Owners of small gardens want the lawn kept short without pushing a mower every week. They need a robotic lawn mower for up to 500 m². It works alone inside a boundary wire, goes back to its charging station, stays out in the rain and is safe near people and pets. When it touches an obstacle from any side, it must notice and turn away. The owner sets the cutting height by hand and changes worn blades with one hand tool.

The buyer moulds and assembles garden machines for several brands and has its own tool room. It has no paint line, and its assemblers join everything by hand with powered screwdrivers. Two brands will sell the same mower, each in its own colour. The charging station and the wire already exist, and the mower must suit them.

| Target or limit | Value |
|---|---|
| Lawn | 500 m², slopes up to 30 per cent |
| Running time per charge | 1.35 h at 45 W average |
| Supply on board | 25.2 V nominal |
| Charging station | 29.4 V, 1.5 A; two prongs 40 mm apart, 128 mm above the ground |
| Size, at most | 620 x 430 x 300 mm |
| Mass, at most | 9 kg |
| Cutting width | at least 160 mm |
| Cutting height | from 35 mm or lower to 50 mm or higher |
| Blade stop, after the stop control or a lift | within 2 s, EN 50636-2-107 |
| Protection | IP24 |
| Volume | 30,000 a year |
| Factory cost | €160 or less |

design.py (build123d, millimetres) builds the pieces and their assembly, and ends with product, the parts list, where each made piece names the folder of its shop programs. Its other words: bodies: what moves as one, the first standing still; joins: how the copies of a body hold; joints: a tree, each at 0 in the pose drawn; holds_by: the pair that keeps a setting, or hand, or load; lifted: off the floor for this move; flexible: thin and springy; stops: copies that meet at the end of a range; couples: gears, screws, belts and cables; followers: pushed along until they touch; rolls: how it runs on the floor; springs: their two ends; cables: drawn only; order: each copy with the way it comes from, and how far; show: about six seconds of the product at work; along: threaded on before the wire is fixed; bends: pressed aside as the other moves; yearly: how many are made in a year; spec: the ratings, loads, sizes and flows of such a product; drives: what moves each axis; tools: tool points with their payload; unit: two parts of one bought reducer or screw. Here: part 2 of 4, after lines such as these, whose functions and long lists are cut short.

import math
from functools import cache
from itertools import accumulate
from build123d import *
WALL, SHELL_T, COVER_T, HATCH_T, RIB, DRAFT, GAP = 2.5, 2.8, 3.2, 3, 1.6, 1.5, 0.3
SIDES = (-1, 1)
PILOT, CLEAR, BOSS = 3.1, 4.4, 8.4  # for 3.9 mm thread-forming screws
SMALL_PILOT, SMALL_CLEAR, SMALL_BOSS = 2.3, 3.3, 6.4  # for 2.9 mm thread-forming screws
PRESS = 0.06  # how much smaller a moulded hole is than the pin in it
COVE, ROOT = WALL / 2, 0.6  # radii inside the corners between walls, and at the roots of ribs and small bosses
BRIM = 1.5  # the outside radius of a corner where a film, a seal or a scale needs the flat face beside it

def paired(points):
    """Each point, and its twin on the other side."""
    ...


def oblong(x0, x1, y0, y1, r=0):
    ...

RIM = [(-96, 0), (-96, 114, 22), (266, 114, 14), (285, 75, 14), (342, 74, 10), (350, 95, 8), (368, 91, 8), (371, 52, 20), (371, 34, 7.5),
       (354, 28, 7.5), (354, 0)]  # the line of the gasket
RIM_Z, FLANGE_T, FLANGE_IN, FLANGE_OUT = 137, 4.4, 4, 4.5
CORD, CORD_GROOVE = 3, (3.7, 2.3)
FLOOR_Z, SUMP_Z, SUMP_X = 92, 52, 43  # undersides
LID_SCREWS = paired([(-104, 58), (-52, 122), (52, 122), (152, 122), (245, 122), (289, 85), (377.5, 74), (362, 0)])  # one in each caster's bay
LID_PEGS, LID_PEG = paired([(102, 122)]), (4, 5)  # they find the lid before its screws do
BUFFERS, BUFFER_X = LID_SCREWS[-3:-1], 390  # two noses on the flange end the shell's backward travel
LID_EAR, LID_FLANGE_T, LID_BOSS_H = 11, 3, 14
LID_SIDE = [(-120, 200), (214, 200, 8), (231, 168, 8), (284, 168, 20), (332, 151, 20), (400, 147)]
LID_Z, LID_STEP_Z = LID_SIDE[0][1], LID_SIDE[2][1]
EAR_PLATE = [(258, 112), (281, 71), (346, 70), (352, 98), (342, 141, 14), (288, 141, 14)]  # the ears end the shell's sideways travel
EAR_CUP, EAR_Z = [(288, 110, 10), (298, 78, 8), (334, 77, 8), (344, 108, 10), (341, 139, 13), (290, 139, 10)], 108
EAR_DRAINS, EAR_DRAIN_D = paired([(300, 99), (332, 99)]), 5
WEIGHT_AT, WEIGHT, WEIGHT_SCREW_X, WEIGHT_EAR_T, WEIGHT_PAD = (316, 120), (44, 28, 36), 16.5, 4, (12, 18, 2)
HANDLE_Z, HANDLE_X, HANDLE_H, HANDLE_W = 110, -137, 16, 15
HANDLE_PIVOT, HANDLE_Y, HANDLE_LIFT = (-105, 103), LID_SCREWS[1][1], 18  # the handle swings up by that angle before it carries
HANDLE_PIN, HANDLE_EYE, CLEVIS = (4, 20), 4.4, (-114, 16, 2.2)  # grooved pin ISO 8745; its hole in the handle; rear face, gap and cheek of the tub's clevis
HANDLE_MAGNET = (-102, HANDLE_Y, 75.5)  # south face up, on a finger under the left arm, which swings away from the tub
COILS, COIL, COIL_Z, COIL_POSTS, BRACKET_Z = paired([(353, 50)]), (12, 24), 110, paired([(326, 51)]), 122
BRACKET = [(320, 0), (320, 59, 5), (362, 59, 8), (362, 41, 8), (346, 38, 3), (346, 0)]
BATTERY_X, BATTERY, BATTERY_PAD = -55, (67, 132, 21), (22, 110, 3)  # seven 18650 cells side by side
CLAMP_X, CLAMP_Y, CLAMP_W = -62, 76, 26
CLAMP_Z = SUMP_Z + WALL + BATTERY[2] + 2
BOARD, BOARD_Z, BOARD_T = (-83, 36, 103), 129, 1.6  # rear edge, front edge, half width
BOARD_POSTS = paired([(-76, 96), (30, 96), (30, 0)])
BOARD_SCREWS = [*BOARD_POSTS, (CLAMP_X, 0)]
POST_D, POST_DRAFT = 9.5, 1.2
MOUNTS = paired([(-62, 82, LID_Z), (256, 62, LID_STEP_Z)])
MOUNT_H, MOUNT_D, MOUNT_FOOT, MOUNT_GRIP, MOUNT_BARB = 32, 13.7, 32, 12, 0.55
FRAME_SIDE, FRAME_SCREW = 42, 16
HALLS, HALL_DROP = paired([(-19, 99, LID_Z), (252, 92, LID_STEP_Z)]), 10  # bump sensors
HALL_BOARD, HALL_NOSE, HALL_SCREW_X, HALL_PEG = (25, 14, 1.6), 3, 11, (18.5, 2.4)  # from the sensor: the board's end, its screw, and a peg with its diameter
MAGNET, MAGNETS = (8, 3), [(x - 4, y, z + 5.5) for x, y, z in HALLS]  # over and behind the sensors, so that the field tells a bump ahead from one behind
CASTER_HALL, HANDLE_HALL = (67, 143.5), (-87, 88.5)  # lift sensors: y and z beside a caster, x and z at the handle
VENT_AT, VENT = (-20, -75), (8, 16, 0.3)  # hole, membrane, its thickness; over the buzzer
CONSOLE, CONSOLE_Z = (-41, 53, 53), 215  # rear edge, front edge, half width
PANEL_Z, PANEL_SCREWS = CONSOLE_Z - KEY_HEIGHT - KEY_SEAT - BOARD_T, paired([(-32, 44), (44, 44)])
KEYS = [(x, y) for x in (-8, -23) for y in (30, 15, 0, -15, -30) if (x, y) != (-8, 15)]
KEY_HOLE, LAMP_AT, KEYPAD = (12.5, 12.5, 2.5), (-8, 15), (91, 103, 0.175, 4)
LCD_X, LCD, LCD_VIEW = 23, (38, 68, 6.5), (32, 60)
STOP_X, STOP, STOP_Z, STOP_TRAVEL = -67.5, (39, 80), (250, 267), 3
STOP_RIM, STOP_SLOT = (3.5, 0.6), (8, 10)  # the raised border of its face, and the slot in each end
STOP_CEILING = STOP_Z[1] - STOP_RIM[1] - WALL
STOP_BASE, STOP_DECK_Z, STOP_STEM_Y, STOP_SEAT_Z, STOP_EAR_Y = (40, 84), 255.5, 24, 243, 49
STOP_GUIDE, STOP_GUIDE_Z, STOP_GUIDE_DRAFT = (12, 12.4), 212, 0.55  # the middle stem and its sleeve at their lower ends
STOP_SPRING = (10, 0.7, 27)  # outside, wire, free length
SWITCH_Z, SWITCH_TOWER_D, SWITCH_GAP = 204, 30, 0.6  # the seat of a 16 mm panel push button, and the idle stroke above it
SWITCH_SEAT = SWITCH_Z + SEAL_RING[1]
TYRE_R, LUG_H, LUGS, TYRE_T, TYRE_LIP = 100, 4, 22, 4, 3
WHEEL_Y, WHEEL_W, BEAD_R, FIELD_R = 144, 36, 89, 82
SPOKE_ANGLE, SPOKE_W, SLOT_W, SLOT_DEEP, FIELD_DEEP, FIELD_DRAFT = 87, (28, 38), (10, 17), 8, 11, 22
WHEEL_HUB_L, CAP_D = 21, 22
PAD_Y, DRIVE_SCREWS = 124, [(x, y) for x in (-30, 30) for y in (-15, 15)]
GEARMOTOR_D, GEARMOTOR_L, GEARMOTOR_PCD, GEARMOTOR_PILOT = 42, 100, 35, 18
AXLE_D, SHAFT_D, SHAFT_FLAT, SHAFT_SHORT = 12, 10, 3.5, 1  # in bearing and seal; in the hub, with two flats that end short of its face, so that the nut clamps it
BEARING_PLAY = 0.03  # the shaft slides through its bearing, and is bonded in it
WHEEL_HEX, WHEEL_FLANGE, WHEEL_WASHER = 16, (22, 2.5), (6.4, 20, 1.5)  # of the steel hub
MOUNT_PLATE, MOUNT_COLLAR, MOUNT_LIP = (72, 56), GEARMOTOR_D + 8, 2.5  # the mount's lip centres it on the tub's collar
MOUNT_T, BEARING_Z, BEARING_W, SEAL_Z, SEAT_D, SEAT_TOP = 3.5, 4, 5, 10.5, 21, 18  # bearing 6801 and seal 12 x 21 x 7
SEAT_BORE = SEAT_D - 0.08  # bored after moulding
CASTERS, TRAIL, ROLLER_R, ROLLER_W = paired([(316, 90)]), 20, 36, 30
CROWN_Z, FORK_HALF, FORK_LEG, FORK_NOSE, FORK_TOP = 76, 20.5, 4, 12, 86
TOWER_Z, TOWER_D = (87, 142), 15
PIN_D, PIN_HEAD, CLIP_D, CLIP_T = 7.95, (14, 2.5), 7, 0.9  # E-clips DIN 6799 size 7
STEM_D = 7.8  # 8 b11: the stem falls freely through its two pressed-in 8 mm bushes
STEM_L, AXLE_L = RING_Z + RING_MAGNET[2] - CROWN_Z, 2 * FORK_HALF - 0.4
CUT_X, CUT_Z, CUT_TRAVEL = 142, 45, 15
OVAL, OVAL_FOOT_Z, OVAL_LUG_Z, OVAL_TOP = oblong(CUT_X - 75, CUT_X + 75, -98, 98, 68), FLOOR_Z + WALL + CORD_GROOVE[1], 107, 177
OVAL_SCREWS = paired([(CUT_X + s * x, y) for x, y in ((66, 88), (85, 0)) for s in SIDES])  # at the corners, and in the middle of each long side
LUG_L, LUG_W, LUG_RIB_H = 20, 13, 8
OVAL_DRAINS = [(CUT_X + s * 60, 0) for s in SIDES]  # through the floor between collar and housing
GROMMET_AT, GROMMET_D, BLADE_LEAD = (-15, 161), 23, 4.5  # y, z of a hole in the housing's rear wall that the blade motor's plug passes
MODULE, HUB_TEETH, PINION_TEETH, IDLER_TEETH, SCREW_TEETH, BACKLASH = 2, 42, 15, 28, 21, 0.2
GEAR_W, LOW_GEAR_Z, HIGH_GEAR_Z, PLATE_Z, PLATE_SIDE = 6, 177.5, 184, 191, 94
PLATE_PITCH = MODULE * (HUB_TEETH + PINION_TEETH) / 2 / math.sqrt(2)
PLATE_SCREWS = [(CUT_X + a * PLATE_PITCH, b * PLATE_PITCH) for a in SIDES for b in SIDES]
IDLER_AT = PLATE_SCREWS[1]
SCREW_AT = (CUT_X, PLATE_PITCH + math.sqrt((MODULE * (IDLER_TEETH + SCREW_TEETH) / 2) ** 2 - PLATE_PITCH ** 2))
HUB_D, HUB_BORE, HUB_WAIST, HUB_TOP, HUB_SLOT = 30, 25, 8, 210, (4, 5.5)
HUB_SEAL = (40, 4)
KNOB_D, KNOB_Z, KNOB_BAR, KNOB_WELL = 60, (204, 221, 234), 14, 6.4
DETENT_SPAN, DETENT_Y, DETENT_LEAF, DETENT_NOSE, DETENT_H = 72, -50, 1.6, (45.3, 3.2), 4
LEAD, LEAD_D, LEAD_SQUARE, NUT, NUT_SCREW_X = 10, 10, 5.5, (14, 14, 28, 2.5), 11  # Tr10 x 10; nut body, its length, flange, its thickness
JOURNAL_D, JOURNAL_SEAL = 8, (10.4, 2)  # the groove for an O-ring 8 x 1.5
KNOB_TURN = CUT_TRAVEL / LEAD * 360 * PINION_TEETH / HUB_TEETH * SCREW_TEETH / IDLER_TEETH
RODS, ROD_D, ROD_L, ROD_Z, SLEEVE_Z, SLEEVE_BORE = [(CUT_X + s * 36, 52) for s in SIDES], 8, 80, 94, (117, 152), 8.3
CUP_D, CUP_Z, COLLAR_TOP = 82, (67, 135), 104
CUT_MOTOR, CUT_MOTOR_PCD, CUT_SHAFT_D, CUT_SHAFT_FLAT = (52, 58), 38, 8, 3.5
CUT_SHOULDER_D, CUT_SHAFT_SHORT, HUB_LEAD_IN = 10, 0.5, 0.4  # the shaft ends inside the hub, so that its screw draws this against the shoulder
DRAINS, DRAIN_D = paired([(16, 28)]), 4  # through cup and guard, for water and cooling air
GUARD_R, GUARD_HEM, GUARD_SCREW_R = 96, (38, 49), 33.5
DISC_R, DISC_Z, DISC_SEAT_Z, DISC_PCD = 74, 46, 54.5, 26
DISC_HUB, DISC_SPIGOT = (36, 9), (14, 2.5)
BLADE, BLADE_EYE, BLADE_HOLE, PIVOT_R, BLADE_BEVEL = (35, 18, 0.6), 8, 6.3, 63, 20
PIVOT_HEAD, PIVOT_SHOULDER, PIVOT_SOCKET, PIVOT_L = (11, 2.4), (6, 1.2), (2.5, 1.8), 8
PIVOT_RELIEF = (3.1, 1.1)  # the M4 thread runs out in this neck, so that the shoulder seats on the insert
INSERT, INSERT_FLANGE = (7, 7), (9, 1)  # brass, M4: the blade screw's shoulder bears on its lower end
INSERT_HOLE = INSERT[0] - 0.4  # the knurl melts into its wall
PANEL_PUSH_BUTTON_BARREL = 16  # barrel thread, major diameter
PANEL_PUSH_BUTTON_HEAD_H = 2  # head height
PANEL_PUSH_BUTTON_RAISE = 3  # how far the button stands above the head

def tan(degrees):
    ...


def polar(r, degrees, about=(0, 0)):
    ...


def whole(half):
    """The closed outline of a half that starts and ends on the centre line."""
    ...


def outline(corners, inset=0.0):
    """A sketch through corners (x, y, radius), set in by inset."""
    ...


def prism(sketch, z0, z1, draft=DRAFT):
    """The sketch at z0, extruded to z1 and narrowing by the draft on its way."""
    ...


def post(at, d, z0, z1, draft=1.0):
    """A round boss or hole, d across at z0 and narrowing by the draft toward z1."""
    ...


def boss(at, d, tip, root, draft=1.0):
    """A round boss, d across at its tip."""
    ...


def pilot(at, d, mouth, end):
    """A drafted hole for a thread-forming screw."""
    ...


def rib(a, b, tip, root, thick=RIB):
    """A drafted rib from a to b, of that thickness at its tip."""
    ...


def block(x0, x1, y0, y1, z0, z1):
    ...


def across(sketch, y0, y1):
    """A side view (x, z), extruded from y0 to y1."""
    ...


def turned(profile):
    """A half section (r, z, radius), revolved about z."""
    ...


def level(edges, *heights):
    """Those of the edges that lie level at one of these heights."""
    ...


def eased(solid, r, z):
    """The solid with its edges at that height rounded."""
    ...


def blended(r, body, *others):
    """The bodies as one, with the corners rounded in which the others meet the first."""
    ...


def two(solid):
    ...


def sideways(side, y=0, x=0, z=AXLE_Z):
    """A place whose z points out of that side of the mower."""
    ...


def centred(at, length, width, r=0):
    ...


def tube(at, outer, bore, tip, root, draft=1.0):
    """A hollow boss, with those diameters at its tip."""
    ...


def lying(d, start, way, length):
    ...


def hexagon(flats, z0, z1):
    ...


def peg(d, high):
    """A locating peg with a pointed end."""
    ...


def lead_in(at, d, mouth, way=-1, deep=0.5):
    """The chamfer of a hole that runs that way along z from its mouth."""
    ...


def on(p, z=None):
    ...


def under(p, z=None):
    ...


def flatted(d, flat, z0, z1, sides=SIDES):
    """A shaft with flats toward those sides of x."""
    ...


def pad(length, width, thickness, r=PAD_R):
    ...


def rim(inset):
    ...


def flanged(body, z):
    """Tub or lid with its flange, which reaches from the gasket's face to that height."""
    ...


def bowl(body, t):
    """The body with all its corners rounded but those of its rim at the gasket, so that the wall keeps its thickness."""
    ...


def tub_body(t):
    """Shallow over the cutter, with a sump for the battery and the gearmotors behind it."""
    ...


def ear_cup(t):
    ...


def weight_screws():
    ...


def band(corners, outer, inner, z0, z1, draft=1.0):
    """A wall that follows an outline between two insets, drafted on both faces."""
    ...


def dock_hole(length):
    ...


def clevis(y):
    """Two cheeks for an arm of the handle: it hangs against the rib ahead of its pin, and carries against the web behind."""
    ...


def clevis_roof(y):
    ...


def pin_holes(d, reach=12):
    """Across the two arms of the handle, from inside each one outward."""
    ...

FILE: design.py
def make_tub():
    floor, sump, groove, wall_y = FLOOR_Z + WALL, SUMP_Z + WALL, RIM_Z - CORD_GROOVE[1], RIM[1][1] - FLANGE_IN - 1
    posts = [*((p, SUMP_Z, BOARD_Z, SMALL_PILOT, 9) for p in BOARD_POSTS), *((p, FLOOR_Z, BRACKET_Z, PILOT, 12) for p in COIL_POSTS),
             *((p, SUMP_Z, CLAMP_Z, PILOT, 12) for p in paired([(CLAMP_X, CLAMP_Y)]))]  # cored from below
    with BuildPart() as tub:
        add(blended(ROOT, flanged(tub_body(0), RIM_Z - FLANGE_T).fuse(*two(clevis_roof(HANDLE_Y))), *clevis(-HANDLE_Y), *clevis(HANDLE_Y)))
        add(two(blended(COVE, prism(EAR_PLATE, RIM_Z, RIM_Z - WALL), ear_cup(0))))
        add([sideways(side) * boss(p, d, PAD_Y, wall_y) for side in SIDES for p, d in (((0, 0), MOUNT_COLLAR), *((p, BOSS) for p in DRIVE_SCREWS))])  # for the gearmotors' mounts
        fillet(tub.edges(Select.NEW), COVE)
        for p in LID_SCREWS:
            tip, foot = RIM_Z - LID_BOSS_H, rim(FLANGE_IN).outer_wire().closest_points(Vertex(*p, 0))[0]
            add([boss(p, BOSS, tip, RIM_Z - 1), rib(p, (foot.X, foot.Y), tip + 1, RIM_Z - 1)])
        for x, y in BUFFERS:
            add([prism(oblong(x, BUFFER_X, y - 4.5, y + 4.5, 4), RIM_Z, RIM_Z - FLANGE_T), rib((x, y), (BUFFER_X - 2, y), RIM_Z - 11, RIM_Z - 1, 2)])
        add([on(p, RIM_Z) * peg(*LID_PEG) for p in LID_PEGS])
        add([tub_body(WALL), *two(ear_cup(WALL))], mode=Mode.SUBTRACT)
        add(eased(band(whole(RIM), -CORD_GROOVE[0] / 2, CORD_GROOVE[0] / 2, RIM_Z, groove, 0).solid(), ROOT, groove), mode=Mode.SUBTRACT)

        add([boss((CUT_X, 0), CUP_D + 6, COLLAR_TOP, floor - 1), *(boss(p, ROD_D + 5, SLEEVE_Z[0] - CUT_TRAVEL, floor - 1) for p in RODS),
             boss(SCREW_AT, 11, SLEEVE_Z[0] - CUT_TRAVEL, floor - 1), *(boss(p, POST_D, top, foot + 1, POST_DRAFT) for p, foot, top, *_ in posts),
             *(boss(p, TOWER_D, TOWER_Z[0], EAR_Z + 1, 0.7) for p in CASTERS)])
        fillet(tub.edges(Select.NEW), COVE)
        x, y = BATTERY_X + BATTERY[0] / 2 + 1.5, BATTERY[1] / 2 + 1.5
        add([band(OVAL, -2.3, -0.5, floor - 0.5, floor + 4.5), band(OVAL, 3.3, 5.1, floor - 0.5, floor + 4.5), *(boss(p, TOWER_D, TOWER_Z[1], EAR_Z + 1, 0.7) for p in CASTERS),
             *(boss(p, BOSS, OVAL_LUG_Z, floor - 1) for p in OVAL_SCREWS), *(boss(p, BOSS, EAR_Z - 9, EAR_Z + 1) for p in weight_screws()),
             rib((x, -y + 8), (x, y - 8), sump + 10, sump - 1), *two(rib((BATTERY_X - 28, y), (BATTERY_X + 28, y), sump + 10, sump - 1)),
             *(rib((230, y), (284 - 0.6 * max(abs(y) - 60, 0), y), floor + 6, floor - 1) for y in (-75, -25, 25, 75))])
        fillet(tub.edges(Select.NEW), ROOT)
        for p in CASTERS:
            add([*(rib(p, polar(10.5, math.copysign(a, p[1]), p), TOWER_Z[1] - 6, EAR_Z + 1) for a in range(0, 181, 60)),
                 rib(p, (p[0], p[1] - math.copysign(11.3, p[1])), TOWER_Z[1] - 6, EAR_Z + 1)])

        holes = [post((CUT_X, 0), CUP_D + 1.6, COLLAR_TOP, FLOOR_Z - 1), post(SCREW_AT, 6.2, COLLAR_TOP, floor, 0), *pin_holes(HANDLE_PIN[0] - PRESS)]
        holes += [lead_in(SCREW_AT, 6.2, SLEEVE_Z[0] - CUT_TRAVEL), *(post(p, EAR_DRAIN_D, EAR_Z + WALL, EAR_Z - 1, 0) for p in EAR_DRAINS)]
        holes += [post(p, ROD_D - PRESS, COLLAR_TOP, ROD_Z, 0) for p in RODS] + [post(p, DRAIN_D, floor, FLOOR_Z, 0) for p in OVAL_DRAINS]
        for spots, z, deep in ((LID_SCREWS, RIM_Z, 11.5), (OVAL_SCREWS, OVAL_LUG_Z, 12), (weight_screws(), EAR_Z + WALL, 9.8)):
            holes += [pilot(p, PILOT, z, z - deep) for p in spots]
        for p, foot, top, d, deep in posts:
            holes += [pilot(p, d, top, top - deep), boss(p, POST_D - 4.4, top - deep - 2, foot, POST_DRAFT)]
        for p in CASTERS:  # seats for two flanged bushes 8 x 10
            holes += [post(p, 9.94, z, z + way * 10, 0) for z, way in zip(TOWER_Z, (1, -1))] + [post(p, 9.94, z + way * 10, EAR_Z + 1, 1) for z, way in zip(TOWER_Z, (1, -1))]
        for side in SIDES:
            holes += [sideways(side) * solid for solid in (post((0, 0), GEARMOTOR_D + 1.2, PAD_Y, wall_y - 3), *(post(p, PILOT, PAD_Y, PAD_Y - 11, 0) for p in DRIVE_SCREWS))]
        add([*holes, dock_hole(8)], mode=Mode.SUBTRACT)
    return tub.part


def lid_body(t):
    """The lid steps down under the falling nose, and carries the panel's console and the stop switch's tower."""
    side = across(outline([*LID_SIDE, (400, 100), (-120, 100)], t), -200, 200)
    console = prism(outline(oblong(CONSOLE[0], CONSOLE[1], -CONSOLE[2], CONSOLE[2], 6), t - 0.6), LID_Z - 5, CONSOLE_Z - t)
    tower, r = boss((STOP_X, 0), SWITCH_TOWER_D - 2 * t, SWITCH_Z - t, LID_Z - 5, DRAFT), COVE if t else BRIM
    hood = bowl((prism(rim(FLANGE_IN - WALL + t), RIM_Z, LID_Z + 2) & side).solid(), t)
    return blended(COVE + t / 2, hood, eased(console, r, CONSOLE_Z - t), eased(tower, r, SWITCH_Z - t))


def frame_screws():
    return [(x + a * FRAME_SCREW, y + b * FRAME_SCREW, z) for x, y, z in MOUNTS for a in SIDES for b in SIDES]


def bump_seats():
    """The places of the shell's four sensors; the front ones lie across the lid."""
    return [Pos(x, y, z - HALL_DROP) * Rot(Z=-math.copysign(90, y) * (x > 0)) for x, y, z in HALLS]


def lift_seats():
    """The places of the lift sensors: two under the lid beside the casters, and one on the battery clamp ahead of the handle's finger."""
    return [*(Pos(x, math.copysign(CASTER_HALL[0], y), CASTER_HALL[1]) * Rot(Z=-math.copysign(90, y)) for x, y in CASTERS), under((HANDLE_HALL[0], HANDLE_Y), HANDLE_HALL[1])]


def sensor_boss(high):
    """A boss that high for a sensor's screw, and a rib with a peg that keeps its board from turning."""
    x, d = HALL_PEG
    return boss((HALL_SCREW_X, 0), SMALL_BOSS, 0, high).fuse(rib((HALL_SCREW_X, 0), (x + d / 2 + 0.3, 0), 0, high, d + 0.2), under((x, 0), 0) * peg(d, 2.5)) - post((HALL_SCREW_X, 0), SMALL_PILOT, 0, 8.5, 0)


def make_lid():
    blind = [*frame_screws(), *paired([(STOP_X, STOP_EAR_Y, LID_Z)])]
    (x, y), slot = LID_PEGS[1], LID_PEG[0] + 0.2
    with BuildPart() as lid:
        add(blended(COVE, flanged(lid_body(0), RIM_Z + LID_FLANGE_T), boss((CUT_X, 0), HUB_SEAL[0] + 4.5, LID_Z + HUB_SEAL[1], LID_Z - 1)))
        add(lid_body(WALL), mode=Mode.SUBTRACT)
        add([*(boss(p, SMALL_BOSS, p[2] - 9.5, p[2] - 1) for p in blind), *(boss(p, SMALL_BOSS, PANEL_Z + BOARD_T, CONSOLE_Z - 1) for p in PANEL_SCREWS),
             tube(SCREW_AT, 12, 8.8, LOW_GEAR_Z + GEAR_W + 0.5, LID_Z - 1, 1.1)])  # keeps the screw gear on its square
        fillet(lid.edges(Select.NEW), ROOT)
        add([*(at * sensor_boss(HALL_DROP - 1) for at in bump_seats()), *(at * sensor_boss(14) & lid_body(WALL / 2) for at in lift_seats()[:2])])
        add([*(post(p, SMALL_PILOT, p[2], p[2] - 7.8, 0) for p in blind), *(post(p, SMALL_PILOT, PANEL_Z, CONSOLE_Z - 1.3, 0) for p in PANEL_SCREWS),
             *(at * post((HALL_SCREW_X, 0), SMALL_PILOT, 0, 8.5, 0) for at in bump_seats()),
             post(LID_PEGS[0], slot, RIM_Z, RIM_Z + LID_FLANGE_T, 0), prism(centred((x, y), slot, slot + 1.5, slot / 2 - 0.1), RIM_Z, RIM_Z + LID_FLANGE_T, 0),
             *(post(p, CLEAR, RIM_Z, RIM_Z + LID_FLANGE_T, 0) for p in LID_SCREWS), post((CUT_X, 0), HUB_D + 1.2, LID_Z - 3, LID_Z, 0),
             post((CUT_X, 0), HUB_SEAL[0] - 0.2, LID_Z, LID_Z + HUB_SEAL[1], -0.6),
             *(prism(centred(p, *KEY_HOLE), CONSOLE_Z, CONSOLE_Z - 3, 0) for p in KEYS), post(LAMP_AT, 4, CONSOLE_Z, CONSOLE_Z - 3, 0), prism(centred((LCD_X, 0), *LCD_VIEW, 2), CONSOLE_Z, CONSOLE_Z - 3, 0),
             post((STOP_X, 0), PANEL_PUSH_BUTTON_BARREL + 0.2, SWITCH_Z, SWITCH_Z - 3, 0), post(VENT_AT, VENT[0], LID_Z, LID_Z - 3, 0)], mode=Mode.SUBTRACT)
    return lid.part


def handle_body(t):
    x, y, r = HANDLE_PIVOT[0], HANDLE_Y, HANDLE_W / 2
    half = [(HANDLE_X, 0), (HANDLE_X, y + r - 6, 14), (x - 8, y + r, 14), (x + r, y + r, r - 0.1), (x + r, y - r, r - 0.1),
            (HANDLE_X + HANDLE_W, y - r, 5), (HANDLE_X + HANDLE_W, 0)]
    return eased(prism(outline(whole(half), t), HANDLE_Z, HANDLE_Z - HANDLE_H + t, 2), WALL - t / 2, HANDLE_Z - HANDLE_H + t)


def make_handle():
    """It hangs on two pins; the finger under its left arm holds the magnet of the lift sensor."""
    floor, seat = HANDLE_Z - HANDLE_H, HANDLE_MAGNET[2] + MAGNET[1]
    with BuildPart() as handle:
        add(handle_body(0))
        add(boss(HANDLE_MAGNET, MAGNET[0] + 3, HANDLE_MAGNET[2], HANDLE_Z, 0.6))
        fillet(handle.edges(Select.NEW), COVE)
        add(handle_body(WALL), mode=Mode.SUBTRACT)
        add([rib((HANDLE_X + 1.5, y), (HANDLE_X + HANDLE_W - 1.5, y), HANDLE_Z - 1, floor + 2) for y in range(-36, 37, 18)])
        add([post(HANDLE_MAGNET, MAGNET[0] + 0.1, HANDLE_MAGNET[2], seat, 0), eased(post(HANDLE_MAGNET, MAGNET[0] - 1, seat, floor, 0.55), COVE, floor), *pin_holes(HANDLE_EYE)], mode=Mode.SUBTRACT)
    return handle.part


def weight_block():
    """The plan of the tall part: scalloped at both ends for the screws."""
    with BuildSketch() as top:
        RectangleRounded(WEIGHT[0], WEIGHT[1], 9)
        with GridLocations(2 * WEIGHT_SCREW_X + 8, 0, 2, 1):
            RectangleRounded(18, 11, 5, mode=Mode.SUBTRACT)
    return top.sketch


def make_nose_weight():
    with BuildPart() as weight:
        with BuildSketch():
            RectangleRounded(WEIGHT[0], WEIGHT[1], 9)
        extrude(amount=WEIGHT_EAR_T)
        extrude(weight_block(), amount=WEIGHT[2])
        with GridLocations(2 * WEIGHT_SCREW_X, 0, 2, 1):
            Hole(CLEAR / 2)
    return weight.part


def make_weight_pad():
    return pad(*WEIGHT_PAD)


def bracket_box(t):
    return eased(prism(outline(oblong(324, 344, -34, 34, 5), t), BRACKET_Z, BRACKET_Z + 14 - t), COVE + WALL - t, BRACKET_Z + 14 - t)


def make_coil_bracket():
    with BuildPart() as bracket:
        add(blended(COVE, prism(whole(BRACKET), BRACKET_Z, BRACKET_Z + WALL), bracket_box(0)))
        add([boss(p, COIL[0] + 4, COIL_Z - 2, BRACKET_Z + 1) for p in COILS])
        fillet(bracket.edges(Select.NEW), ROOT)
        add([bracket_box(WALL), *(boss(p, COIL[0] + 0.06, COIL_Z, BRACKET_Z + WALL, 0.6) for p in COILS),
             *(post(p, CLEAR, BRACKET_Z, BRACKET_Z + 3, 0) for p in COIL_POSTS)], mode=Mode.SUBTRACT)
    return bracket.part


def make_battery_clamp():
    """A channel across the battery; its post carries the rear of the main board, and a boss the handle's sensor."""
    plate, high = centred((0, 0), CLAMP_W, 2 * CLAMP_Y + 16, 5), BOARD_Z - CLAMP_Z
    with BuildPart() as clamp:
        add(prism(plate, 0, 9))
        add(eased(prism(outline(plate, WALL - 0.2), 9, WALL), COVE, WALL), mode=Mode.SUBTRACT)
        add(boss((0, 0), POST_D, high, 1, POST_DRAFT))
        fillet(clamp.edges(Select.NEW), COVE)
        add(Pos(-CLAMP_X, 0, -CLAMP_Z) * lift_seats()[2] * sensor_boss(HANDLE_HALL[1] - CLAMP_Z))
        add([post((0, 0), SMALL_PILOT, high, high - 9, 0), boss((0, 0), POST_D - 4.4, high - 11, 0, POST_DRAFT),
             *(post(p, CLEAR, 0, 3, 0) for p in paired([(0, CLAMP_Y)])), Pos(-CLAMP_X, 0, -CLAMP_Z) * lift_seats()[2] * post((HALL_SCREW_X, 0), SMALL_PILOT, 0, 8.5, 0)], mode=Mode.SUBTRACT)
    return clamp.part


def make_battery_pad():
    return pad(*BATTERY_PAD)


def make_main_board():
    with BuildPart() as board:
        add(prism(oblong(BOARD[0], BOARD[1], -BOARD[2], BOARD[2], 3), 0, BOARD_T, 0))
        with Locations(*BOARD_SCREWS):
            Hole(1.6)
    return board.part


PANEL = oblong(CONSOLE[0] + 4, CONSOLE[1] - 4, 4 - CONSOLE[2], CONSOLE[2] - 4, 4)


def make_panel_board():
    with BuildPart() as board:
        add(prism(PANEL, 0, BOARD_T, 0))
        with Locations(*PANEL_SCREWS):
            Hole(1.6)
    return board.part


def make_keypad():
    """A clear film on the console: it seals the display's window, and lies on the stems of the nine 1.6 N switches, so that 2.5 N works a key.

    A stem that stands 0.3 too high only bulges it, with under 1 N.
    """
    return pad(*KEYPAD)


def stop_base_body(t):
    shoulder = STOP_Z[0] - STOP_TRAVEL
    step = centred((0, 0), STOP[0] - 2 * WALL - 0.6, STOP[1] - 2 * WALL - 0.6, 4)
    return prism(outline(centred((0, 0), STOP_BASE[0] + 1.6, STOP_BASE[1] + 1.6, 6), t), LID_Z, shoulder - t, 1) + prism(outline(step, t), shoulder - 3, STOP_DECK_Z - t, 1)


def make_stop_base():
    """A long sleeve in its middle guides the button, wherever that is hit."""
    wells = paired([(0, STOP_STEM_Y)])
    with BuildPart() as base:
        add([stop_base_body(0), prism(centred((0, 0), 14, 2 * STOP_EAR_Y + 10, 4), LID_Z, LID_Z + WALL)])
        add(stop_base_body(WALL), mode=Mode.SUBTRACT)
        fillet(level(base.edges(), STOP_Z[0] - STOP_TRAVEL - WALL, STOP_DECK_Z - WALL), COVE)
        add([*(boss(p, STOP_SPRING[0] + 5, STOP_SEAT_Z - WALL, STOP_DECK_Z - 1) for p in wells), boss((0, 0), STOP_GUIDE[1] + 4.6, STOP_GUIDE_Z, STOP_DECK_Z - 1, STOP_GUIDE_DRAFT)])
        add([*(boss(p, STOP_SPRING[0] + 0.8, STOP_SEAT_Z, STOP_DECK_Z) for p in wells), *(post(p, SMALL_BOSS + 0.9, STOP_SEAT_Z - 3, STOP_SEAT_Z, 0) for p in wells),
             boss((0, 0), STOP_GUIDE[1], STOP_GUIDE_Z, STOP_DECK_Z, STOP_GUIDE_DRAFT), lead_in((0, 0), STOP_GUIDE[1] + 0.8, STOP_DECK_Z),
             *(post(p, SMALL_CLEAR, LID_Z, LID_Z + 3, 0) for p in paired([(0, STOP_EAR_Y)]))], mode=Mode.SUBTRACT)
    return base.part


def stop_slots():
    return prism(centred((0, 0), STOP_SLOT[0], STOP[1] + 4), STOP_Z[0], STOP_Z[0] + STOP_SLOT[1], 3)


def make_stop_button():
    """Two stems carry the springs and are caught under the base; the middle one runs in its sleeve and presses the switch."""
    tip, toe, (border, sunk) = STOP_SEAT_Z - WALL, SWITCH_SEAT + PANEL_PUSH_BUTTON_HEAD_H + PANEL_PUSH_BUTTON_RAISE + SWITCH_GAP, STOP_RIM
    with BuildPart() as button:
        add(prism(centred((0, 0), *STOP, 7), *STOP_Z, 1))
        fillet(button.faces().sort_by(Axis.Z)[-1].edges(), 2)
        add([eased(prism(centred((0, 0), STOP[0] - 2 * WALL, STOP[1] - 2 * WALL, 4.4), STOP_Z[0], STOP_CEILING, 1), COVE, STOP_CEILING),
             prism(outline(centred((0, 0), *STOP, 7), border), STOP_Z[1], STOP_Z[1] - sunk, 30), stop_slots()], mode=Mode.SUBTRACT)
        add([boss((0, 0), STOP_GUIDE[0], toe, STOP_CEILING + 1, STOP_GUIDE_DRAFT), *(boss(p, SMALL_BOSS, tip, STOP_CEILING + 1, 0.6) for p in paired([(0, STOP_STEM_Y)]))])
        fillet(button.edges(Select.NEW), ROOT)
        add([eased(post((0, 0), STOP_GUIDE[0] - 3.2, toe, STOP_CEILING, STOP_GUIDE_DRAFT), ROOT, STOP_CEILING), *(pilot(p, SMALL_PILOT, tip, STOP_CEILING) for p in paired([(0, STOP_STEM_Y)]))], mode=Mode.SUBTRACT)
    return button.part


def make_stop_spring():
    with BuildPart() as spring:
        with BuildSketch():
            Circle(STOP_SPRING[0] / 2)
            Circle(STOP_SPRING[0] / 2 - STOP_SPRING[1], mode=Mode.SUBTRACT)
        extrude(amount=STOP_CEILING - STOP_SEAT_Z)
    return spring.part


def make_shell_mount():
    """A rubber post on a ringed diaphragm; three barbed rings grip the shell's socket."""
    r, foot, pitch = MOUNT_D / 2 - 0.15, MOUNT_FOOT / 2, 3.2
    barbs = [p for z in (MOUNT_H - MOUNT_GRIP + 1 + k * pitch for k in range(3)) for p in ((r, z), (MOUNT_D / 2 + MOUNT_BARB, z + 0.2), (MOUNT_D / 2 + MOUNT_BARB, z + 1), (r, z + 2.6))]
    with BuildPart() as mount:
        add(turned([(foot - 4, 0), (foot, 0), (foot - 0.1, 3), (foot - 3.2, 3), (foot - 3.6, 7, 1), (foot - 6, 7), (foot - 6.4, 10, 1), (r + 0.4, 10), *barbs, (r - 1.5, MOUNT_H),
                    (0, MOUNT_H), (0, MOUNT_H - 5), (2.4, MOUNT_H - 5), (2.8, 4), (foot - 6.5, 4, 1)]))
    return mount.part


def make_mount_frame():
    foot = MOUNT_FOOT / 2
    with BuildPart() as frame:
        add([prism(centred((0, 0), FRAME_SIDE, FRAME_SIDE, 5), 0, WALL), post((0, 0), MOUNT_FOOT + 5, 1, 4.7, 3)])
        add([post((0, 0), MOUNT_FOOT + 1, 0, WALL, 2), post((0, 0), 2 * foot - 5.4, 0, 6, 0)], mode=Mode.SUBTRACT)
        with GridLocations(2 * FRAME_SCREW, 2 * FRAME_SCREW, 2, 2):
            Hole(SMALL_CLEAR / 2)
    return frame.part


# Drive wheels; z runs outward along the axle
def make_motor_mount():
    groove, lip = (GEARMOTOR_D / 2 + 0.8, GEARMOTOR_D / 2 + 3.5), MOUNT_COLLAR / 2 + 0.15  # for an O-ring 44 x 2
    with BuildPart() as mount:
        add([prism(centred((0, 0), *MOUNT_PLATE, 11), 0, MOUNT_T), boss((0, 0), SEAT_D + 5.5, SEAT_TOP, 1),
             turned([(lip, 0), (lip + 0.05, 0.7 - MOUNT_LIP), (lip + 0.7, -MOUNT_LIP), (lip + 2.2, -MOUNT_LIP), (lip + 2.3, 0)])])
        add([rib(polar(SEAT_D / 2 + 1, a), polar(reach, a), SEAT_TOP - 7, 1) for a, reach in ((0, 34), (90, 25), (180, 34), (270, 25))])
        add([turned([(0, BEARING_Z), (SEAT_BORE / 2, BEARING_Z), (SEAT_BORE / 2, SEAT_TOP - 0.8), (SEAT_D / 2 + 0.4, SEAT_TOP), (0, SEAT_TOP)]),
             boss((0, 0), GEARMOTOR_PILOT + 0.15, 0, BEARING_Z), turned(oblong(*groove, 0, 1.55))], mode=Mode.SUBTRACT)
        with Locations(*DRIVE_SCREWS):
            Hole(CLEAR / 2)
        with PolarLocations(GEARMOTOR_PCD / 2, 4, 45):
            Hole(1.7)
    return mount.part


def wheel_pockets(t):
    """Three fields between the spokes and a slot in each spoke, grown by t."""
    grow, top = t * math.hypot(1, tan(FIELD_DRAFT)), WHEEL_W - 1
    with BuildSketch() as fields:
        Circle(FIELD_R + grow)
        with PolarLocations(0, 3):
            Polygon((0, -SPOKE_W[0] / 2 + grow), (90, -SPOKE_W[1] / 2 + grow), (90, SPOKE_W[1] / 2 - grow), (0, SPOKE_W[0] / 2 - grow), align=None, mode=Mode.SUBTRACT)
        fillet(fields.vertices(), 6 + grow)
    slot = [(22, -SLOT_W[0] / 2, 3), (FIELD_R - 1, -SLOT_W[1] / 2, 3), (FIELD_R - 1, SLOT_W[1] / 2, 3), (22, SLOT_W[0] / 2, 3)]
    field_z, slot_z = top - FIELD_DEEP - t, top - SLOT_DEEP - t
    return [*(eased(prism(face, top, field_z, FIELD_DRAFT), COVE + t, field_z) for face in fields.faces()),
            *(Rot(Z=a) * eased(prism(outline(slot, -t), top, slot_z, 15), 1 + 0.8 * t, slot_z) for a in (0, 120, 240)), post((0, 0), CAP_D + 2 * t, top, WHEEL_HUB_L - t, 0.6)]


def wheel_blank():
    r, top = TYRE_R - TYRE_T, WHEEL_W - 1
    return turned([(0, 0), (r - 0.5, 0), (r, WHEEL_W - TYRE_LIP), (BEAD_R, WHEEL_W - TYRE_LIP, COVE), (BEAD_R - 0.1, WHEEL_W), (BEAD_R - 2.5, WHEEL_W), (BEAD_R - 3.5, top), (0, top)])


def wheel_room(t):
    r, top = TYRE_R - TYRE_T - t, WHEEL_W - 1 - t
    room = turned([(0, 0), (r - 0.3, 0), (r - 0.8, top - 2, COVE), (BEAD_R - t, top - 2, COVE), (BEAD_R - t - 1, top), (0, top)]).cut(*wheel_pockets(t))
    return eased(room.solid(), COVE, top)


def make_wheel():
    with BuildPart() as room:
        add(wheel_room(WALL))
        add(boss((0, 0), WHEEL_HEX + 6, WHEEL_FLANGE[1], WHEEL_HUB_L), mode=Mode.SUBTRACT)
        add([rib(polar(6, a), polar(TYRE_R, a), 6, WHEEL_W) for a in range(0, 360, 60)], mode=Mode.SUBTRACT)
        fillet(room.edges(Select.NEW), ROOT)
    with BuildPart() as wheel:
        add(wheel_blank())
        add(room.part, mode=Mode.SUBTRACT)
        add([*wheel_pockets(0), hexagon(WHEEL_HEX - PRESS, 0, WHEEL_HUB_L), lead_in((0, 0), WHEEL_HEX + 1.8, WHEEL_FLANGE[1], 1)], mode=Mode.SUBTRACT)
    return wheel.part


def wheel_bore(z0, z1):
    return flatted(SHAFT_D + 0.06, SHAFT_FLAT + 0.03, z0, z1)


def make_wheel_hub():
    """The nut clamps it against the shaft's shoulder; the wheel sits on its hexagon, between its flange and the washer."""
    with BuildPart() as hub:
        add([hexagon(WHEEL_HEX, 0, WHEEL_HUB_L), post((0, 0), WHEEL_FLANGE[0], 0, WHEEL_FLANGE[1], 0)])
        add(wheel_bore(0, WHEEL_HUB_L), mode=Mode.SUBTRACT)
    return hub.part

def make_tyre():
    """Two staggered rows of lugs, moulded over the rim."""
    r, half, tip = TYRE_R - TYRE_T, WHEEL_W / 2, TYRE_R + LUG_H
    lug = [(TYRE_R - 2, -5.5), (tip - 0.05, -3.2, 1), (tip - 0.05, 3.2, 1), (TYRE_R - 2, 5.5)]
    with BuildPart() as tyre:
        add(turned([(r - 0.5, 0), (TYRE_R - 0.5, 0, 1.5), (TYRE_R, half), (TYRE_R - 0.5, WHEEL_W, 2), (BEAD_R - 0.1, WHEEL_W), (BEAD_R, WHEEL_W - TYRE_LIP, COVE), (r, WHEEL_W - TYRE_LIP)]))
        add([Rot(Z=k * 180 / LUGS) * prism(lug, half, WHEEL_W - 2 if k % 2 else 2, 0.7) for k in range(2 * LUGS)])
    return tyre.part


def make_wheel_cap():
    """A soft plug over the nut."""
    r = CAP_D / 2
    with BuildPart() as cap:
        add(turned([(r - 2, -7), (r - 0.5, -7), (r + 0.15, -6), (r + 0.25, 0), (r + 2, 0), (r + 1.6, 2, 0.8), (r - 2.5, 2), (r - 3.5, 1), (0, 1), (0, -1), (r - 2.2, -1)]))
    return cap.part


# Casters
def make_caster_fork():
    """The stem stands at the origin."""
    rear, front, eye = -TRAIL - 12, FORK_NOSE, 9.5
    side = [(rear - 2, CROWN_Z + 1), (front + 1.5, CROWN_Z + 1), (-TRAIL + eye - 3.5, ROLLER_R - eye - 1, 8), (-TRAIL - eye, ROLLER_R - eye - 1, 7)]
    with BuildPart() as fork:
        add(two(prism(oblong(rear, front, FORK_HALF - FORK_LEG, FORK_HALF), CROWN_Z, 20, 0.6) & across(side, 0, 30)))
        add([prism(oblong(rear, front, -FORK_HALF, FORK_HALF), CROWN_Z, CROWN_Z + 3.5), boss((0, 0), 15, FORK_TOP, CROWN_Z + 1),
             *(rib((0, 0), p, FORK_TOP - 2, CROWN_Z + 1, 2) for p in paired([(0, FORK_HALF - 1), (rear + 3, FORK_HALF - 3)]))])
        add([post((0, 0), STEM_D - PRESS, CROWN_Z, FORK_TOP, 0), lying(PIN_D - PRESS, (-TRAIL, -30, ROLLER_R), (0, 1, 0), 60)], mode=Mode.SUBTRACT)
    return fork.part


def make_caster_wheel():
    r, half, bore = ROLLER_R, ROLLER_W / 2, PIN_D / 2 + 0.1
    upper = [(bore + 0.16, half + 1), (bore + 2.6, half + 1), (bore + 2.9, 1.4, 1), (r - 3.9, 1.4, 1), (r - 3.7, half), (r - 1.7, half, 1), (r - 0.2, half * 0.55, 20)]
    with BuildPart() as wheel:
        add(turned([*upper, (r, 0), *((p[0], -p[1], *p[2:]) for p in reversed(upper)), (bore, 0)]))
    return wheel.part


def clip_pin(d, grip):
    """A headed pin with a groove for an E-clip, grip beyond the head."""
    r, end = d / 2, grip + CLIP_T + 3
    with BuildPart() as pin:
        add(turned([(0, -PIN_HEAD[1]), (PIN_HEAD[0] / 2, -PIN_HEAD[1], 0.8), (PIN_HEAD[0] / 2, 0), (r, 0), (r, grip), (CLIP_D / 2, grip), (CLIP_D / 2, grip + CLIP_T + 0.05),
                    (r, grip + CLIP_T + 0.05), (r, end - 0.8), (r - 0.5, end), (0, end)]))
    return pin.part


def make_caster_stem():
    return clip_pin(STEM_D, STEM_L)


def make_caster_axle():
    return clip_pin(PIN_D, AXLE_L)


# The height unit: knob, hub gear, stepped idler, screw gear, lead screw, carrier
def housing_body(t):
    return eased(prism(outline(OVAL, t), OVAL_LUG_Z, OVAL_TOP - t), COVE + WALL - t, OVAL_TOP - t)


def detent_screws():
    return [(CUT_X + s * DETENT_SPAN / 2, DETENT_Y) for s in SIDES]


def grommet_seat():
    """The place of the blade lead's grommet on the housing's leaning rear wall; z points in."""
    y, z = GROMMET_AT
    return Location(Plane((OVAL[0][0] + (z - OVAL_LUG_Z) * tan(DRAFT), y, z), x_dir=(0, 1, 0), z_dir=(1, 0, -tan(DRAFT))))


def grommet_hole(length):
    return lying(GROMMET_D, grommet_seat().position + Vector(WALL + 1.5, 0, 0), (-1, 0, 0), length)


def make_height_housing():
    under, stop = OVAL_TOP - WALL, SLEEVE_Z[1] + CUT_TRAVEL
    with BuildPart() as housing:
        add([housing_body(0), prism(OVAL, OVAL_LUG_Z, OVAL_FOOT_Z)])
        for x, y in OVAL_SCREWS:
            way = math.degrees(math.atan2(-math.copysign(1, y) if y else 0, -math.copysign(1, x - CUT_X)))
            with BuildSketch(Plane.XY.offset(OVAL_LUG_Z)):
                with Locations(polar(LUG_L / 2, way, (x, y))):
                    SlotCenterToCenter(LUG_L, LUG_W, rotation=way)
            extrude(amount=WALL)
            for foot in (polar(LUG_W / 2 - 1.2, way + 90 * s, (x, y)) for s in SIDES):  # ribs that carry the gasket's push
                add(rib(foot, polar(17, way, foot), OVAL_LUG_Z + WALL + LUG_RIB_H, OVAL_LUG_Z + 1, 1.8))
        add(boss((CUT_X, 0), HUB_D, HIGH_GEAR_Z, under))
        fillet(housing.edges(Select.NEW), COVE)
        add([*(boss(p, BOSS - 0.4, PLATE_Z, under, 0.6) for p in PLATE_SCREWS if p != IDLER_AT), *(boss(p, SMALL_BOSS, HIGH_GEAR_Z + 1, under) for p in detent_screws())])
        fillet(housing.edges(Select.NEW), ROOT)
        add([post((CUT_X, 0), HUB_BORE - 0.3, HIGH_GEAR_Z, PLATE_Z, 0), boss(IDLER_AT, BOSS - 0.4, PLATE_Z, under, 0.6), *(post(p, 14, under, LOW_GEAR_Z, 0) for p in (IDLER_AT, SCREW_AT))])
        add([eased(prism(outline(OVAL, WALL + 0.1), OVAL_FOOT_Z, under), COVE, under), eased(post((CUT_X, 0), HUB_BORE - 0.5, under - 1, HIGH_GEAR_Z - WALL), COVE, HIGH_GEAR_Z - WALL),
             eased(post((CUT_X, 0), HUB_BORE - 5, under, PLATE_Z - WALL), COVE, PLATE_Z - WALL)], mode=Mode.SUBTRACT)
        add([*(boss(p, ROD_D + 5, stop, under + 1) for p in RODS), boss(SCREW_AT, 13, under - 3, under + 1)])
        fillet(housing.edges(Select.NEW), COVE)
        add([post(SCREW_AT, JOURNAL_D + 0.3, under - 4, LOW_GEAR_Z, 0), post(SCREW_AT, JOURNAL_SEAL[0], LOW_GEAR_Z, LOW_GEAR_Z - JOURNAL_SEAL[1], 0), grommet_hole(8),
             *(post(p, ROD_D + 0.04, stop, under, 0.5) for p in RODS), *(post(p, CLEAR, OVAL_LUG_Z, OVAL_LUG_Z + 3, 0) for p in OVAL_SCREWS),
             *(pilot(p, PILOT, PLATE_Z, PLATE_Z - 13) for p in PLATE_SCREWS), *(post(p, SMALL_PILOT, HIGH_GEAR_Z + 1, OVAL_TOP - 0.5, 0) for p in detent_screws())], mode=Mode.SUBTRACT)
    return housing.part


def make_hub_plate():
    with BuildPart() as plate:
        add([prism(centred((0, 0), PLATE_SIDE, PLATE_SIDE, 6), 0, WALL), post((0, 0), HUB_D + 8, 1, 5.5, 15)])
        Hole(HUB_D / 2 + 0.15)
        with GridLocations(2 * PLATE_PITCH, 2 * PLATE_PITCH, 2, 2):
            Hole(CLEAR / 2)
    return plate.part


def teeth(count, phase=0):
    """A 20 degree involute spur gear with a tooth at phase; each flank is one arc."""
    pitch = MODULE * count / 2
    base, tip, root = pitch * math.cos(math.radians(20)), pitch + MODULE, pitch - 1.25 * MODULE
    involute = lambda r: math.degrees(math.tan(a := math.acos(base / r)) - a)
    half = lambda r: 90 / count - math.degrees(BACKLASH / 2 / pitch) + involute(pitch) - involute(max(r, base))
    start, edges = max(base, root), []
    for k in range(count):
        a, after = phase + k * 360 / count, phase + (k + 1) * 360 / count
        for s in SIDES:
            edges.append(Edge.make_three_point_arc(*(polar(r, a + s * half(r)) for r in (start, (start + tip) / 2, tip))))
            if start > root:
                edges.append(Edge.make_line(polar(root, a + s * half(start)), polar(start, a + s * half(start))))
        edges += [Edge.make_line(polar(tip, a - half(tip)), polar(tip, a + half(tip))), Edge.make_line(polar(root, a + half(start)), polar(root, after - half(start)))]
    return Face(Wire(edges))


def meshed(phase, count, other, way):
    """The phase of a gear with other teeth that lies in that direction from one with count teeth."""
    return way + 180 + 180 / other - (phase - way) * count / other


HUB_PHASE = -90 + 180 / HUB_TEETH  # a gap faces the detent
PINION_PHASE = meshed(HUB_PHASE, HUB_TEETH, PINION_TEETH, 135)
SCREW_PHASE = meshed(0, IDLER_TEETH, SCREW_TEETH, math.degrees(math.atan2(SCREW_AT[1] - IDLER_AT[1], SCREW_AT[0] - IDLER_AT[0])))


def gear_recess(count, hub_d, z0, z1):
    return turned(oblong(hub_d / 2, MODULE * (count / 2 - 1.25) - WALL, z0, z1))


def make_hub_gear():
    top = HUB_TOP - HIGH_GEAR_Z
    with BuildPart() as gear:
        extrude(teeth(HUB_TEETH, HUB_PHASE), amount=GEAR_W, dir=(0, 0, 1))
        add(gear_recess(HUB_TEETH, HUB_D + 2, 3, GEAR_W), mode=Mode.SUBTRACT)
        add([post((0, 0), HUB_D + 3.2, 1, PLATE_Z - HIGH_GEAR_Z - GAP), post((0, 0), HUB_D, GEAR_W, top, 0.6)])
        fillet(level(gear.edges(), 3), COVE)
        add([eased(post((0, 0), HUB_BORE + 0.1, 0, HUB_WAIST, 0.6), ROOT, HUB_WAIST), eased(post((0, 0), HUB_BORE, top, HUB_WAIST + WALL, 0.6), COVE, HUB_WAIST + WALL),
             *(prism(centred((0, 0), *size), top, top - HUB_SLOT[1], 1) for size in ((40, HUB_SLOT[0]), (HUB_SLOT[0], 40)))], mode=Mode.SUBTRACT)
        add(boss((0, 0), SMALL_BOSS, top, HUB_WAIST + 1))
        add(pilot((0, 0), SMALL_PILOT, top, HUB_WAIST + WALL), mode=Mode.SUBTRACT)
    return gear.part


def make_idler_gear():
    top = PLATE_Z - LOW_GEAR_Z - 0.5
    with BuildPart() as gear:
        extrude(teeth(IDLER_TEETH), amount=GEAR_W, dir=(0, 0, 1))
        extrude(Pos(Z=GEAR_W) * teeth(PINION_TEETH, PINION_PHASE), amount=top - GEAR_W, dir=(0, 0, 1))
        add([gear_recess(IDLER_TEETH, BOSS + 5, 0, 3), turned([(BOSS / 2 + 2.5, 3), (BOSS / 2 + 5.9, 3), (BOSS / 2 + 5.7, top - WALL), (BOSS / 2 + 2.7, top - WALL)]),
             post((0, 0), BOSS + 0.15, 0, top, 0.6)], mode=Mode.SUBTRACT)
    return gear.part


def make_screw_gear():
    with BuildPart() as gear:
        extrude(teeth(SCREW_TEETH, SCREW_PHASE), amount=GEAR_W, dir=(0, 0, 1))
        add(gear_recess(SCREW_TEETH, 12, 3, GEAR_W).cut(block(-20, 20, -1, 1, 0, 9), block(-1, 1, -20, 20, 0, 9)), mode=Mode.SUBTRACT)
        Box(LEAD_SQUARE + 0.15, LEAD_SQUARE + 0.15, 3 * GEAR_W, mode=Mode.SUBTRACT)
    return gear.part


def make_detent():
    """A bow spring between two screws; its nose drops between the hub gear's teeth."""
    y = -DETENT_NOSE[0] - DETENT_NOSE[1] + DETENT_LEAF / 2
    with BuildPart() as detent:
        with BuildSketch():
            with Locations((0, y)):
                Rectangle(DETENT_SPAN, DETENT_LEAF)
            with Locations((0, -DETENT_NOSE[0])):
                Circle(DETENT_NOSE[1])
                Circle(DETENT_NOSE[1] - DETENT_LEAF, mode=Mode.SUBTRACT)
            with Locations(*((x - CUT_X, y) for x, y in detent_screws())):
                Circle(SMALL_CLEAR / 2 + DETENT_LEAF)
                Circle(SMALL_CLEAR / 2, mode=Mode.SUBTRACT)
        extrude(amount=DETENT_H)
        add([post((x - CUT_X, y), 6.8, WALL, DETENT_H, 0) for x, y in detent_screws()], mode=Mode.SUBTRACT)
    return detent.part


def knob_body(t):
    skirt, bar = post((0, 0), KNOB_D - 2 * t, KNOB_Z[0], KNOB_Z[1] - t, 3), prism(outline(centred((0, 0), KNOB_D - 16, KNOB_BAR, 6), t), KNOB_Z[1] - 4, KNOB_Z[2] - t, 4)
    return blended(COVE + t / 2, eased(skirt, COVE, KNOB_Z[1] - t), eased(bar, COVE if t else 2, KNOB_Z[2] - t))


def make_height_knob():
    tip, top, r = HUB_TOP - 12, KNOB_Z[2], HUB_BORE / 2
    with BuildPart() as drive:  # a spigot for the hub's bore, four keys for its slots, and a well for the screw
        add(turned([(r - 1.9, tip), (r - 0.6, tip), (r - 0.2, tip + 1), (r + 0.16, top), (r - 2.3, top)]))
        add([rib(polar(r - 1, a), polar(HUB_D / 2 - 0.3, a), HUB_TOP - HUB_SLOT[1] + GAP, top, HUB_SLOT[0] - 0.5) for a in range(0, 360, 90)])
        add(boss((0, 0), KNOB_WELL + 2 * RIB, HUB_TOP, top))
        add(knob_body(WALL / 2) + post((0, 0), KNOB_D, tip, KNOB_Z[0], 0), mode=Mode.INTERSECT)
    with BuildPart() as knob:
        add(knob_body(0))
        add(knob_body(WALL), mode=Mode.SUBTRACT)
        add(drive.part)
        add([boss((0, 0), KNOB_WELL, HUB_TOP + WALL, top), post((0, 0), SMALL_CLEAR, HUB_TOP, HUB_TOP + 3, 0)], mode=Mode.SUBTRACT)
        with Locations((0, 0, KNOB_Z[1])), PolarLocations(KNOB_D / 2 - 4, 7, 180 - KNOB_TURN, 2 * KNOB_TURN, endpoint=True):  # a tick for every 5 mm of height
            Box(4.5, 1.2, 1, mode=Mode.SUBTRACT)
    return knob.part


def about_cutter(p):
    return p[0] - CUT_X, p[1]


def nut_screws():
    return [(s * NUT_SCREW_X, SCREW_AT[1]) for s in SIDES]


def make_motor_carrier():
    """A cup for the blade motor, hung from a wing that slides on two rods and takes the lead nut."""
    (z0, z1), rods, screw = CUP_Z, [about_cutter(p) for p in RODS], about_cutter(SCREW_AT)
    wing = whole([(screw[1] + 13, 0), (screw[1] + 13, 17, 9), (rods[1][1] + 5, rods[1][0] + 10, 9), (-CUP_D / 2 - 4, CUP_D / 2 + 4, CUP_D / 2), (-CUP_D / 2 - 4, 0)])
    guard = [polar(GUARD_SCREW_R, a) for a in (0, 120, 240)]
    with BuildPart() as carrier:
        add(Rot(Z=90) * prism(wing, z1, z1 - 3))
        add([eased(post((0, 0), CUP_D, z1, z0, 0.6), COVE + WALL, z0), *(boss(p, ROD_D + 5, z, z1 - 1) for p in rods for z in SLEEVE_Z)])
        fillet(carrier.edges(Select.NEW), COVE)
        add([*(boss(p, SMALL_BOSS, z1 - 9, z1 - 1) for p in nut_screws()), *(rib((x, 30), (x, y), z1 - 8, z1 - 1) for x, y in nut_screws()),
             *(rib((x * 0.55, y * 0.55), (x, y), SLEEVE_Z[0] + 4, z1 - 1) for x, y in rods)])
        add(eased(post((0, 0), CUP_D - 2 * WALL, z1, z0 + 3, 0.6), COVE, z0 + 3), mode=Mode.SUBTRACT)
        add([solid for p in guard for solid in (boss(p, BOSS, z0 + 14, z0 + 1), boss((p[0] * 1.08, p[1] * 1.08), 5, z0 + 14, z0 + 1))])
        add([post((0, 0), 20.2, z0, z0 + 3, 0), post(screw, NUT[0] + 0.3, z1 - 10, z1, 0), *(post(polar(CUT_MOTOR_PCD / 2, a), 4.5, z0, z0 + 3, 0) for a in range(45, 360, 90)),
             *(pilot(p, PILOT, z0, z0 + 11.5) for p in guard), *(post(p, SMALL_PILOT, z1 - 9, z1, 0) for p in nut_screws()),
             *(post(p, SLEEVE_BORE, *SLEEVE_Z, 0) for p in rods), *(post(p, DRAIN_D, z0, z0 + 3, 0) for p in DRAINS)], mode=Mode.SUBTRACT)
    return carrier.part


def guard_body(t):
    return turned([(0, CUP_Z[0] - t), (62 - 0.1 * t, CUP_Z[0] - t, 20), (GUARD_R - 1 - t, CUP_Z[0] - 7 - 0.8 * t, 6 - t), (GUARD_R - t, GUARD_HEM[0] - t), (0, GUARD_HEM[0] - t)])


def guard_mouths():
    """The skirt is cut back ahead and behind, where the grass passes."""
    return prism(centred((0, 0), 240, 120), GUARD_HEM[0] - 1, GUARD_HEM[1], 30)


def make_blade_guard():
    with BuildPart() as guard:
        add(guard_body(0))
        add([guard_body(WALL), guard_mouths()], mode=Mode.SUBTRACT)
        Hole(CUT_MOTOR_PCD / 2 + 6)
        with PolarLocations(GUARD_SCREW_R, 3):
            Hole(CLEAR / 2)
        with Locations(*DRAINS):
            Hole(DRAIN_D / 2)
    return guard.part


def make_disc_hub():
    """The disc's seat is at z = 0."""
    (d, h), (spigot, low), bore = DISC_HUB, DISC_SPIGOT, CUT_SHAFT_D / 2
    with BuildPart() as hub:
        add(turned([(bore, -low), (spigot / 2 - 0.5, -low), (spigot / 2, 0.5 - low), (spigot / 2, 0), (d / 2 - 0.5, 0), (d / 2, 0.5), (d / 2, h), (bore, h)]))
        add(lead_in((0, 0), CUT_SHAFT_D, h, deep=HUB_LEAD_IN), mode=Mode.SUBTRACT)
        with PolarLocations(DISC_PCD / 2, 3, 60):
            Hole(2)  # M4
        add(lying(4, (0, 0, h / 2), (1, 0, 0), d), mode=Mode.SUBTRACT)  # M4, for the set screw
    return hub.part


def make_blade_disc():
    seat, top = DISC_SEAT_Z, DISC_Z + WALL
    with BuildPart() as disc:
        add(turned([(DISC_SPIGOT[0] / 2 + 0.1, seat), (25, seat, 8), (47, top, 10), (DISC_R - 2.2, top), (DISC_R - 2, top + 3), (DISC_R - 0.2, top + 3), (DISC_R, DISC_Z),
                    (46.6, DISC_Z, 12), (24.6, seat - WALL, 6), (DISC_SPIGOT[0] / 2 + 0.1, seat - WALL)]))
        add([boss(polar(PIVOT_R, a), INSERT[0] + 6, DISC_Z + INSERT[1], top - 1) for a in (0, 120, 240)])
        with PolarLocations(PIVOT_R, 3):  # the inserts are pressed in hot from above
            Hole(INSERT_HOLE / 2, depth=100)
        with PolarLocations(DISC_PCD / 2, 3, 60):
            Hole(2.25, depth=100)
    return disc.part


def make_blade():
    """Both long edges cut; the pivot is at the origin."""
    length, width, t = BLADE
    land = width / 2 - t / tan(BLADE_BEVEL)
    with BuildPart() as blade:
        with BuildSketch(Plane.YZ.offset(-BLADE_EYE)):
            Polygon((-width / 2, 0), (width / 2, 0), (land, t), (-land, t), align=None)
        extrude(amount=length)
        Hole(BLADE_HOLE / 2)
    return blade.part


def make_blade_screw():
    """The shoulder bears on the disc's insert at z = 0; M4 below it."""
    (head, high), (shoulder, play), (neck, relief) = PIVOT_HEAD, PIVOT_SHOULDER, PIVOT_RELIEF
    with BuildPart() as screw:
        add(turned([(0, play + high), (head / 2, play + high, 1.2), (head / 2, play), (shoulder / 2, play), (shoulder / 2, 0),
                    (neck / 2, 0), (neck / 2, -relief), (2, -relief), (2, -PIVOT_L), (0, -PIVOT_L)]))
        with BuildSketch(Plane.XY.offset(play + high)):
            RegularPolygon(PIVOT_SOCKET[0] / 2, 6, major_radius=False)
        extrude(amount=-PIVOT_SOCKET[1], mode=Mode.SUBTRACT)
    return screw.part


# Bought parts
def screw(d, length, head, high, point, drive):
    """The head bears at z = 0, the shank points down."""
    with BuildPart() as part:
        add(turned([(0, -length), (d * (0.1 if point > 1 else 0.39), -length), (d / 2, point - length), (d / 2, 0), (head / 2, 0), (head / 2, high, 0.55 * high), (0, high)]))
        with BuildSketch(Plane.XY.offset(high)):
            if drive == "hex":
                RegularPolygon(0.31 * d, 6, major_radius=False)
            else:
                Rectangle(0.55 * head, 0.12 * head)
                Rectangle(0.12 * head, 0.55 * head)
        extrude(amount=-0.6 * high, mode=Mode.SUBTRACT)
    return part.part


def washer(bore, outside, thick):
    return turned(oblong(bore / 2, outside / 2, 0, thick))


def nut(d, flats, high, collar=0):
    with BuildPart() as part:
        with BuildSketch():
            RegularPolygon(flats / 2, 6, major_radius=False)
        extrude(amount=high)
        if collar:
            add(post((0, 0), 0.93 * flats, high, high + collar, 15))
        Hole(d / 2)
    return part.part


def make_blade_insert():
    """The flange lies on the disc's upper side."""
    (d, length), (wide, thick) = INSERT, INSERT_FLANGE
    root = (INSERT_HOLE + PRESS) / 2  # the knurl's teeth, which lie in the plastic, are left off
    return turned([(2, 0), (d / 2 - 0.3, 0), (root, 0.6), (root, length), (wide / 2, length), (wide / 2, length + thick), (2, length + thick)])


def make_grooved_pin():
    """The plain end goes in first; three grooves deepen toward the other, and their ridges hold it in the outer cheek."""
    r, half = HANDLE_PIN[0] / 2, HANDLE_PIN[1] / 2
    with BuildPart() as pin:
        add(turned([(0, -half), (r - 0.3, -half), (r, 0.7 - half), (r, half - 0.7), (r - 0.3, half), (0, half)]))
        with PolarLocations(r, 3):  # the ridges are left off
            add(across([(0.05, 0), (0.05, half), (-0.5, half)], -0.25, 0.25), mode=Mode.SUBTRACT)
    return pin.part


def make_grommet():
    """Slit along one side, so that it goes round the finished lead; the slit is shut, and not drawn"""
    r, bore, wall = GROMMET_D / 2, BLADE_LEAD / 2, WALL + 0.4
    return turned([(bore, -4), (bore + 2, -4), (bore + 3, -2), (r + 2.5, -2, 1), (r + 2.5, 0), (r + 0.2, 0), (r + 0.2, wall), (r + 1.2, wall), (r - 0.8, wall + 3), (r - 3, wall + 3),
                   (r - 3, 1), (bore + 2, 1), (bore + 2, wall + 3), (bore, wall + 3)])


def make_set_screw():
    return turned([(0, -10), (1.55, -10), (2, -9.5), (2, 0), (0, 0)]) - extrude(RegularPolygon(1, 6, major_radius=False), -2)


def make_e_clip():
    return washer(CLIP_D, 2 * CLIP_D, CLIP_T) - prism([(0, -2.9), (8, -4), (8, 4), (0, 2.9)], 0, CLIP_T, 0)


def make_bush():
    """Flanged plain bush 8 x 10 x 10; the flange bears at z = 0."""
    return turned([(4.02, 1), (7.5, 1), (7.5, 0), (5, 0), (5, -8.6), (4.7, -9), (4.02, -9)])


def make_sealing_screw():
    """M3 x 8, with a groove under its head for an O-ring 3 x 1."""
    return screw(3, 8, 6.6, 2.4, 0.4, "cross") - washer(3, 5.7, 0.75)


def make_shaft_seal():
    lip = (AXLE_D - BEARING_PLAY) / 2
    return turned([(lip, 0), (7.6, 0), (8, 5), (9.2, 5), (9.2, 0), (SEAT_D / 2 + 0.1, 0), (SEAT_D / 2 + 0.1, 7), (lip, 7), (lip + 0.8, 4)])


def make_hub_seal():
    (d, h), r = HUB_SEAL, HUB_D / 2 - 0.2
    return turned([(r + 1.5, 0), (d / 2, 0), (d / 2, h), (d / 2 - 1.4, h), (d / 2 - 1.4, 1.3), (r + 2, 1.3), (r + 1, h - 0.6), (r, h - 1)])


def cord(corners, inset):
    """A closed loop of round sealing cord."""
    path = outline(corners, inset).outer_wire()
    first = path.edges()[0]
    return Solid.sweep(Face(Wire.make_circle(CORD / 2, Plane(first @ 0, z_dir=first % 0))), path)
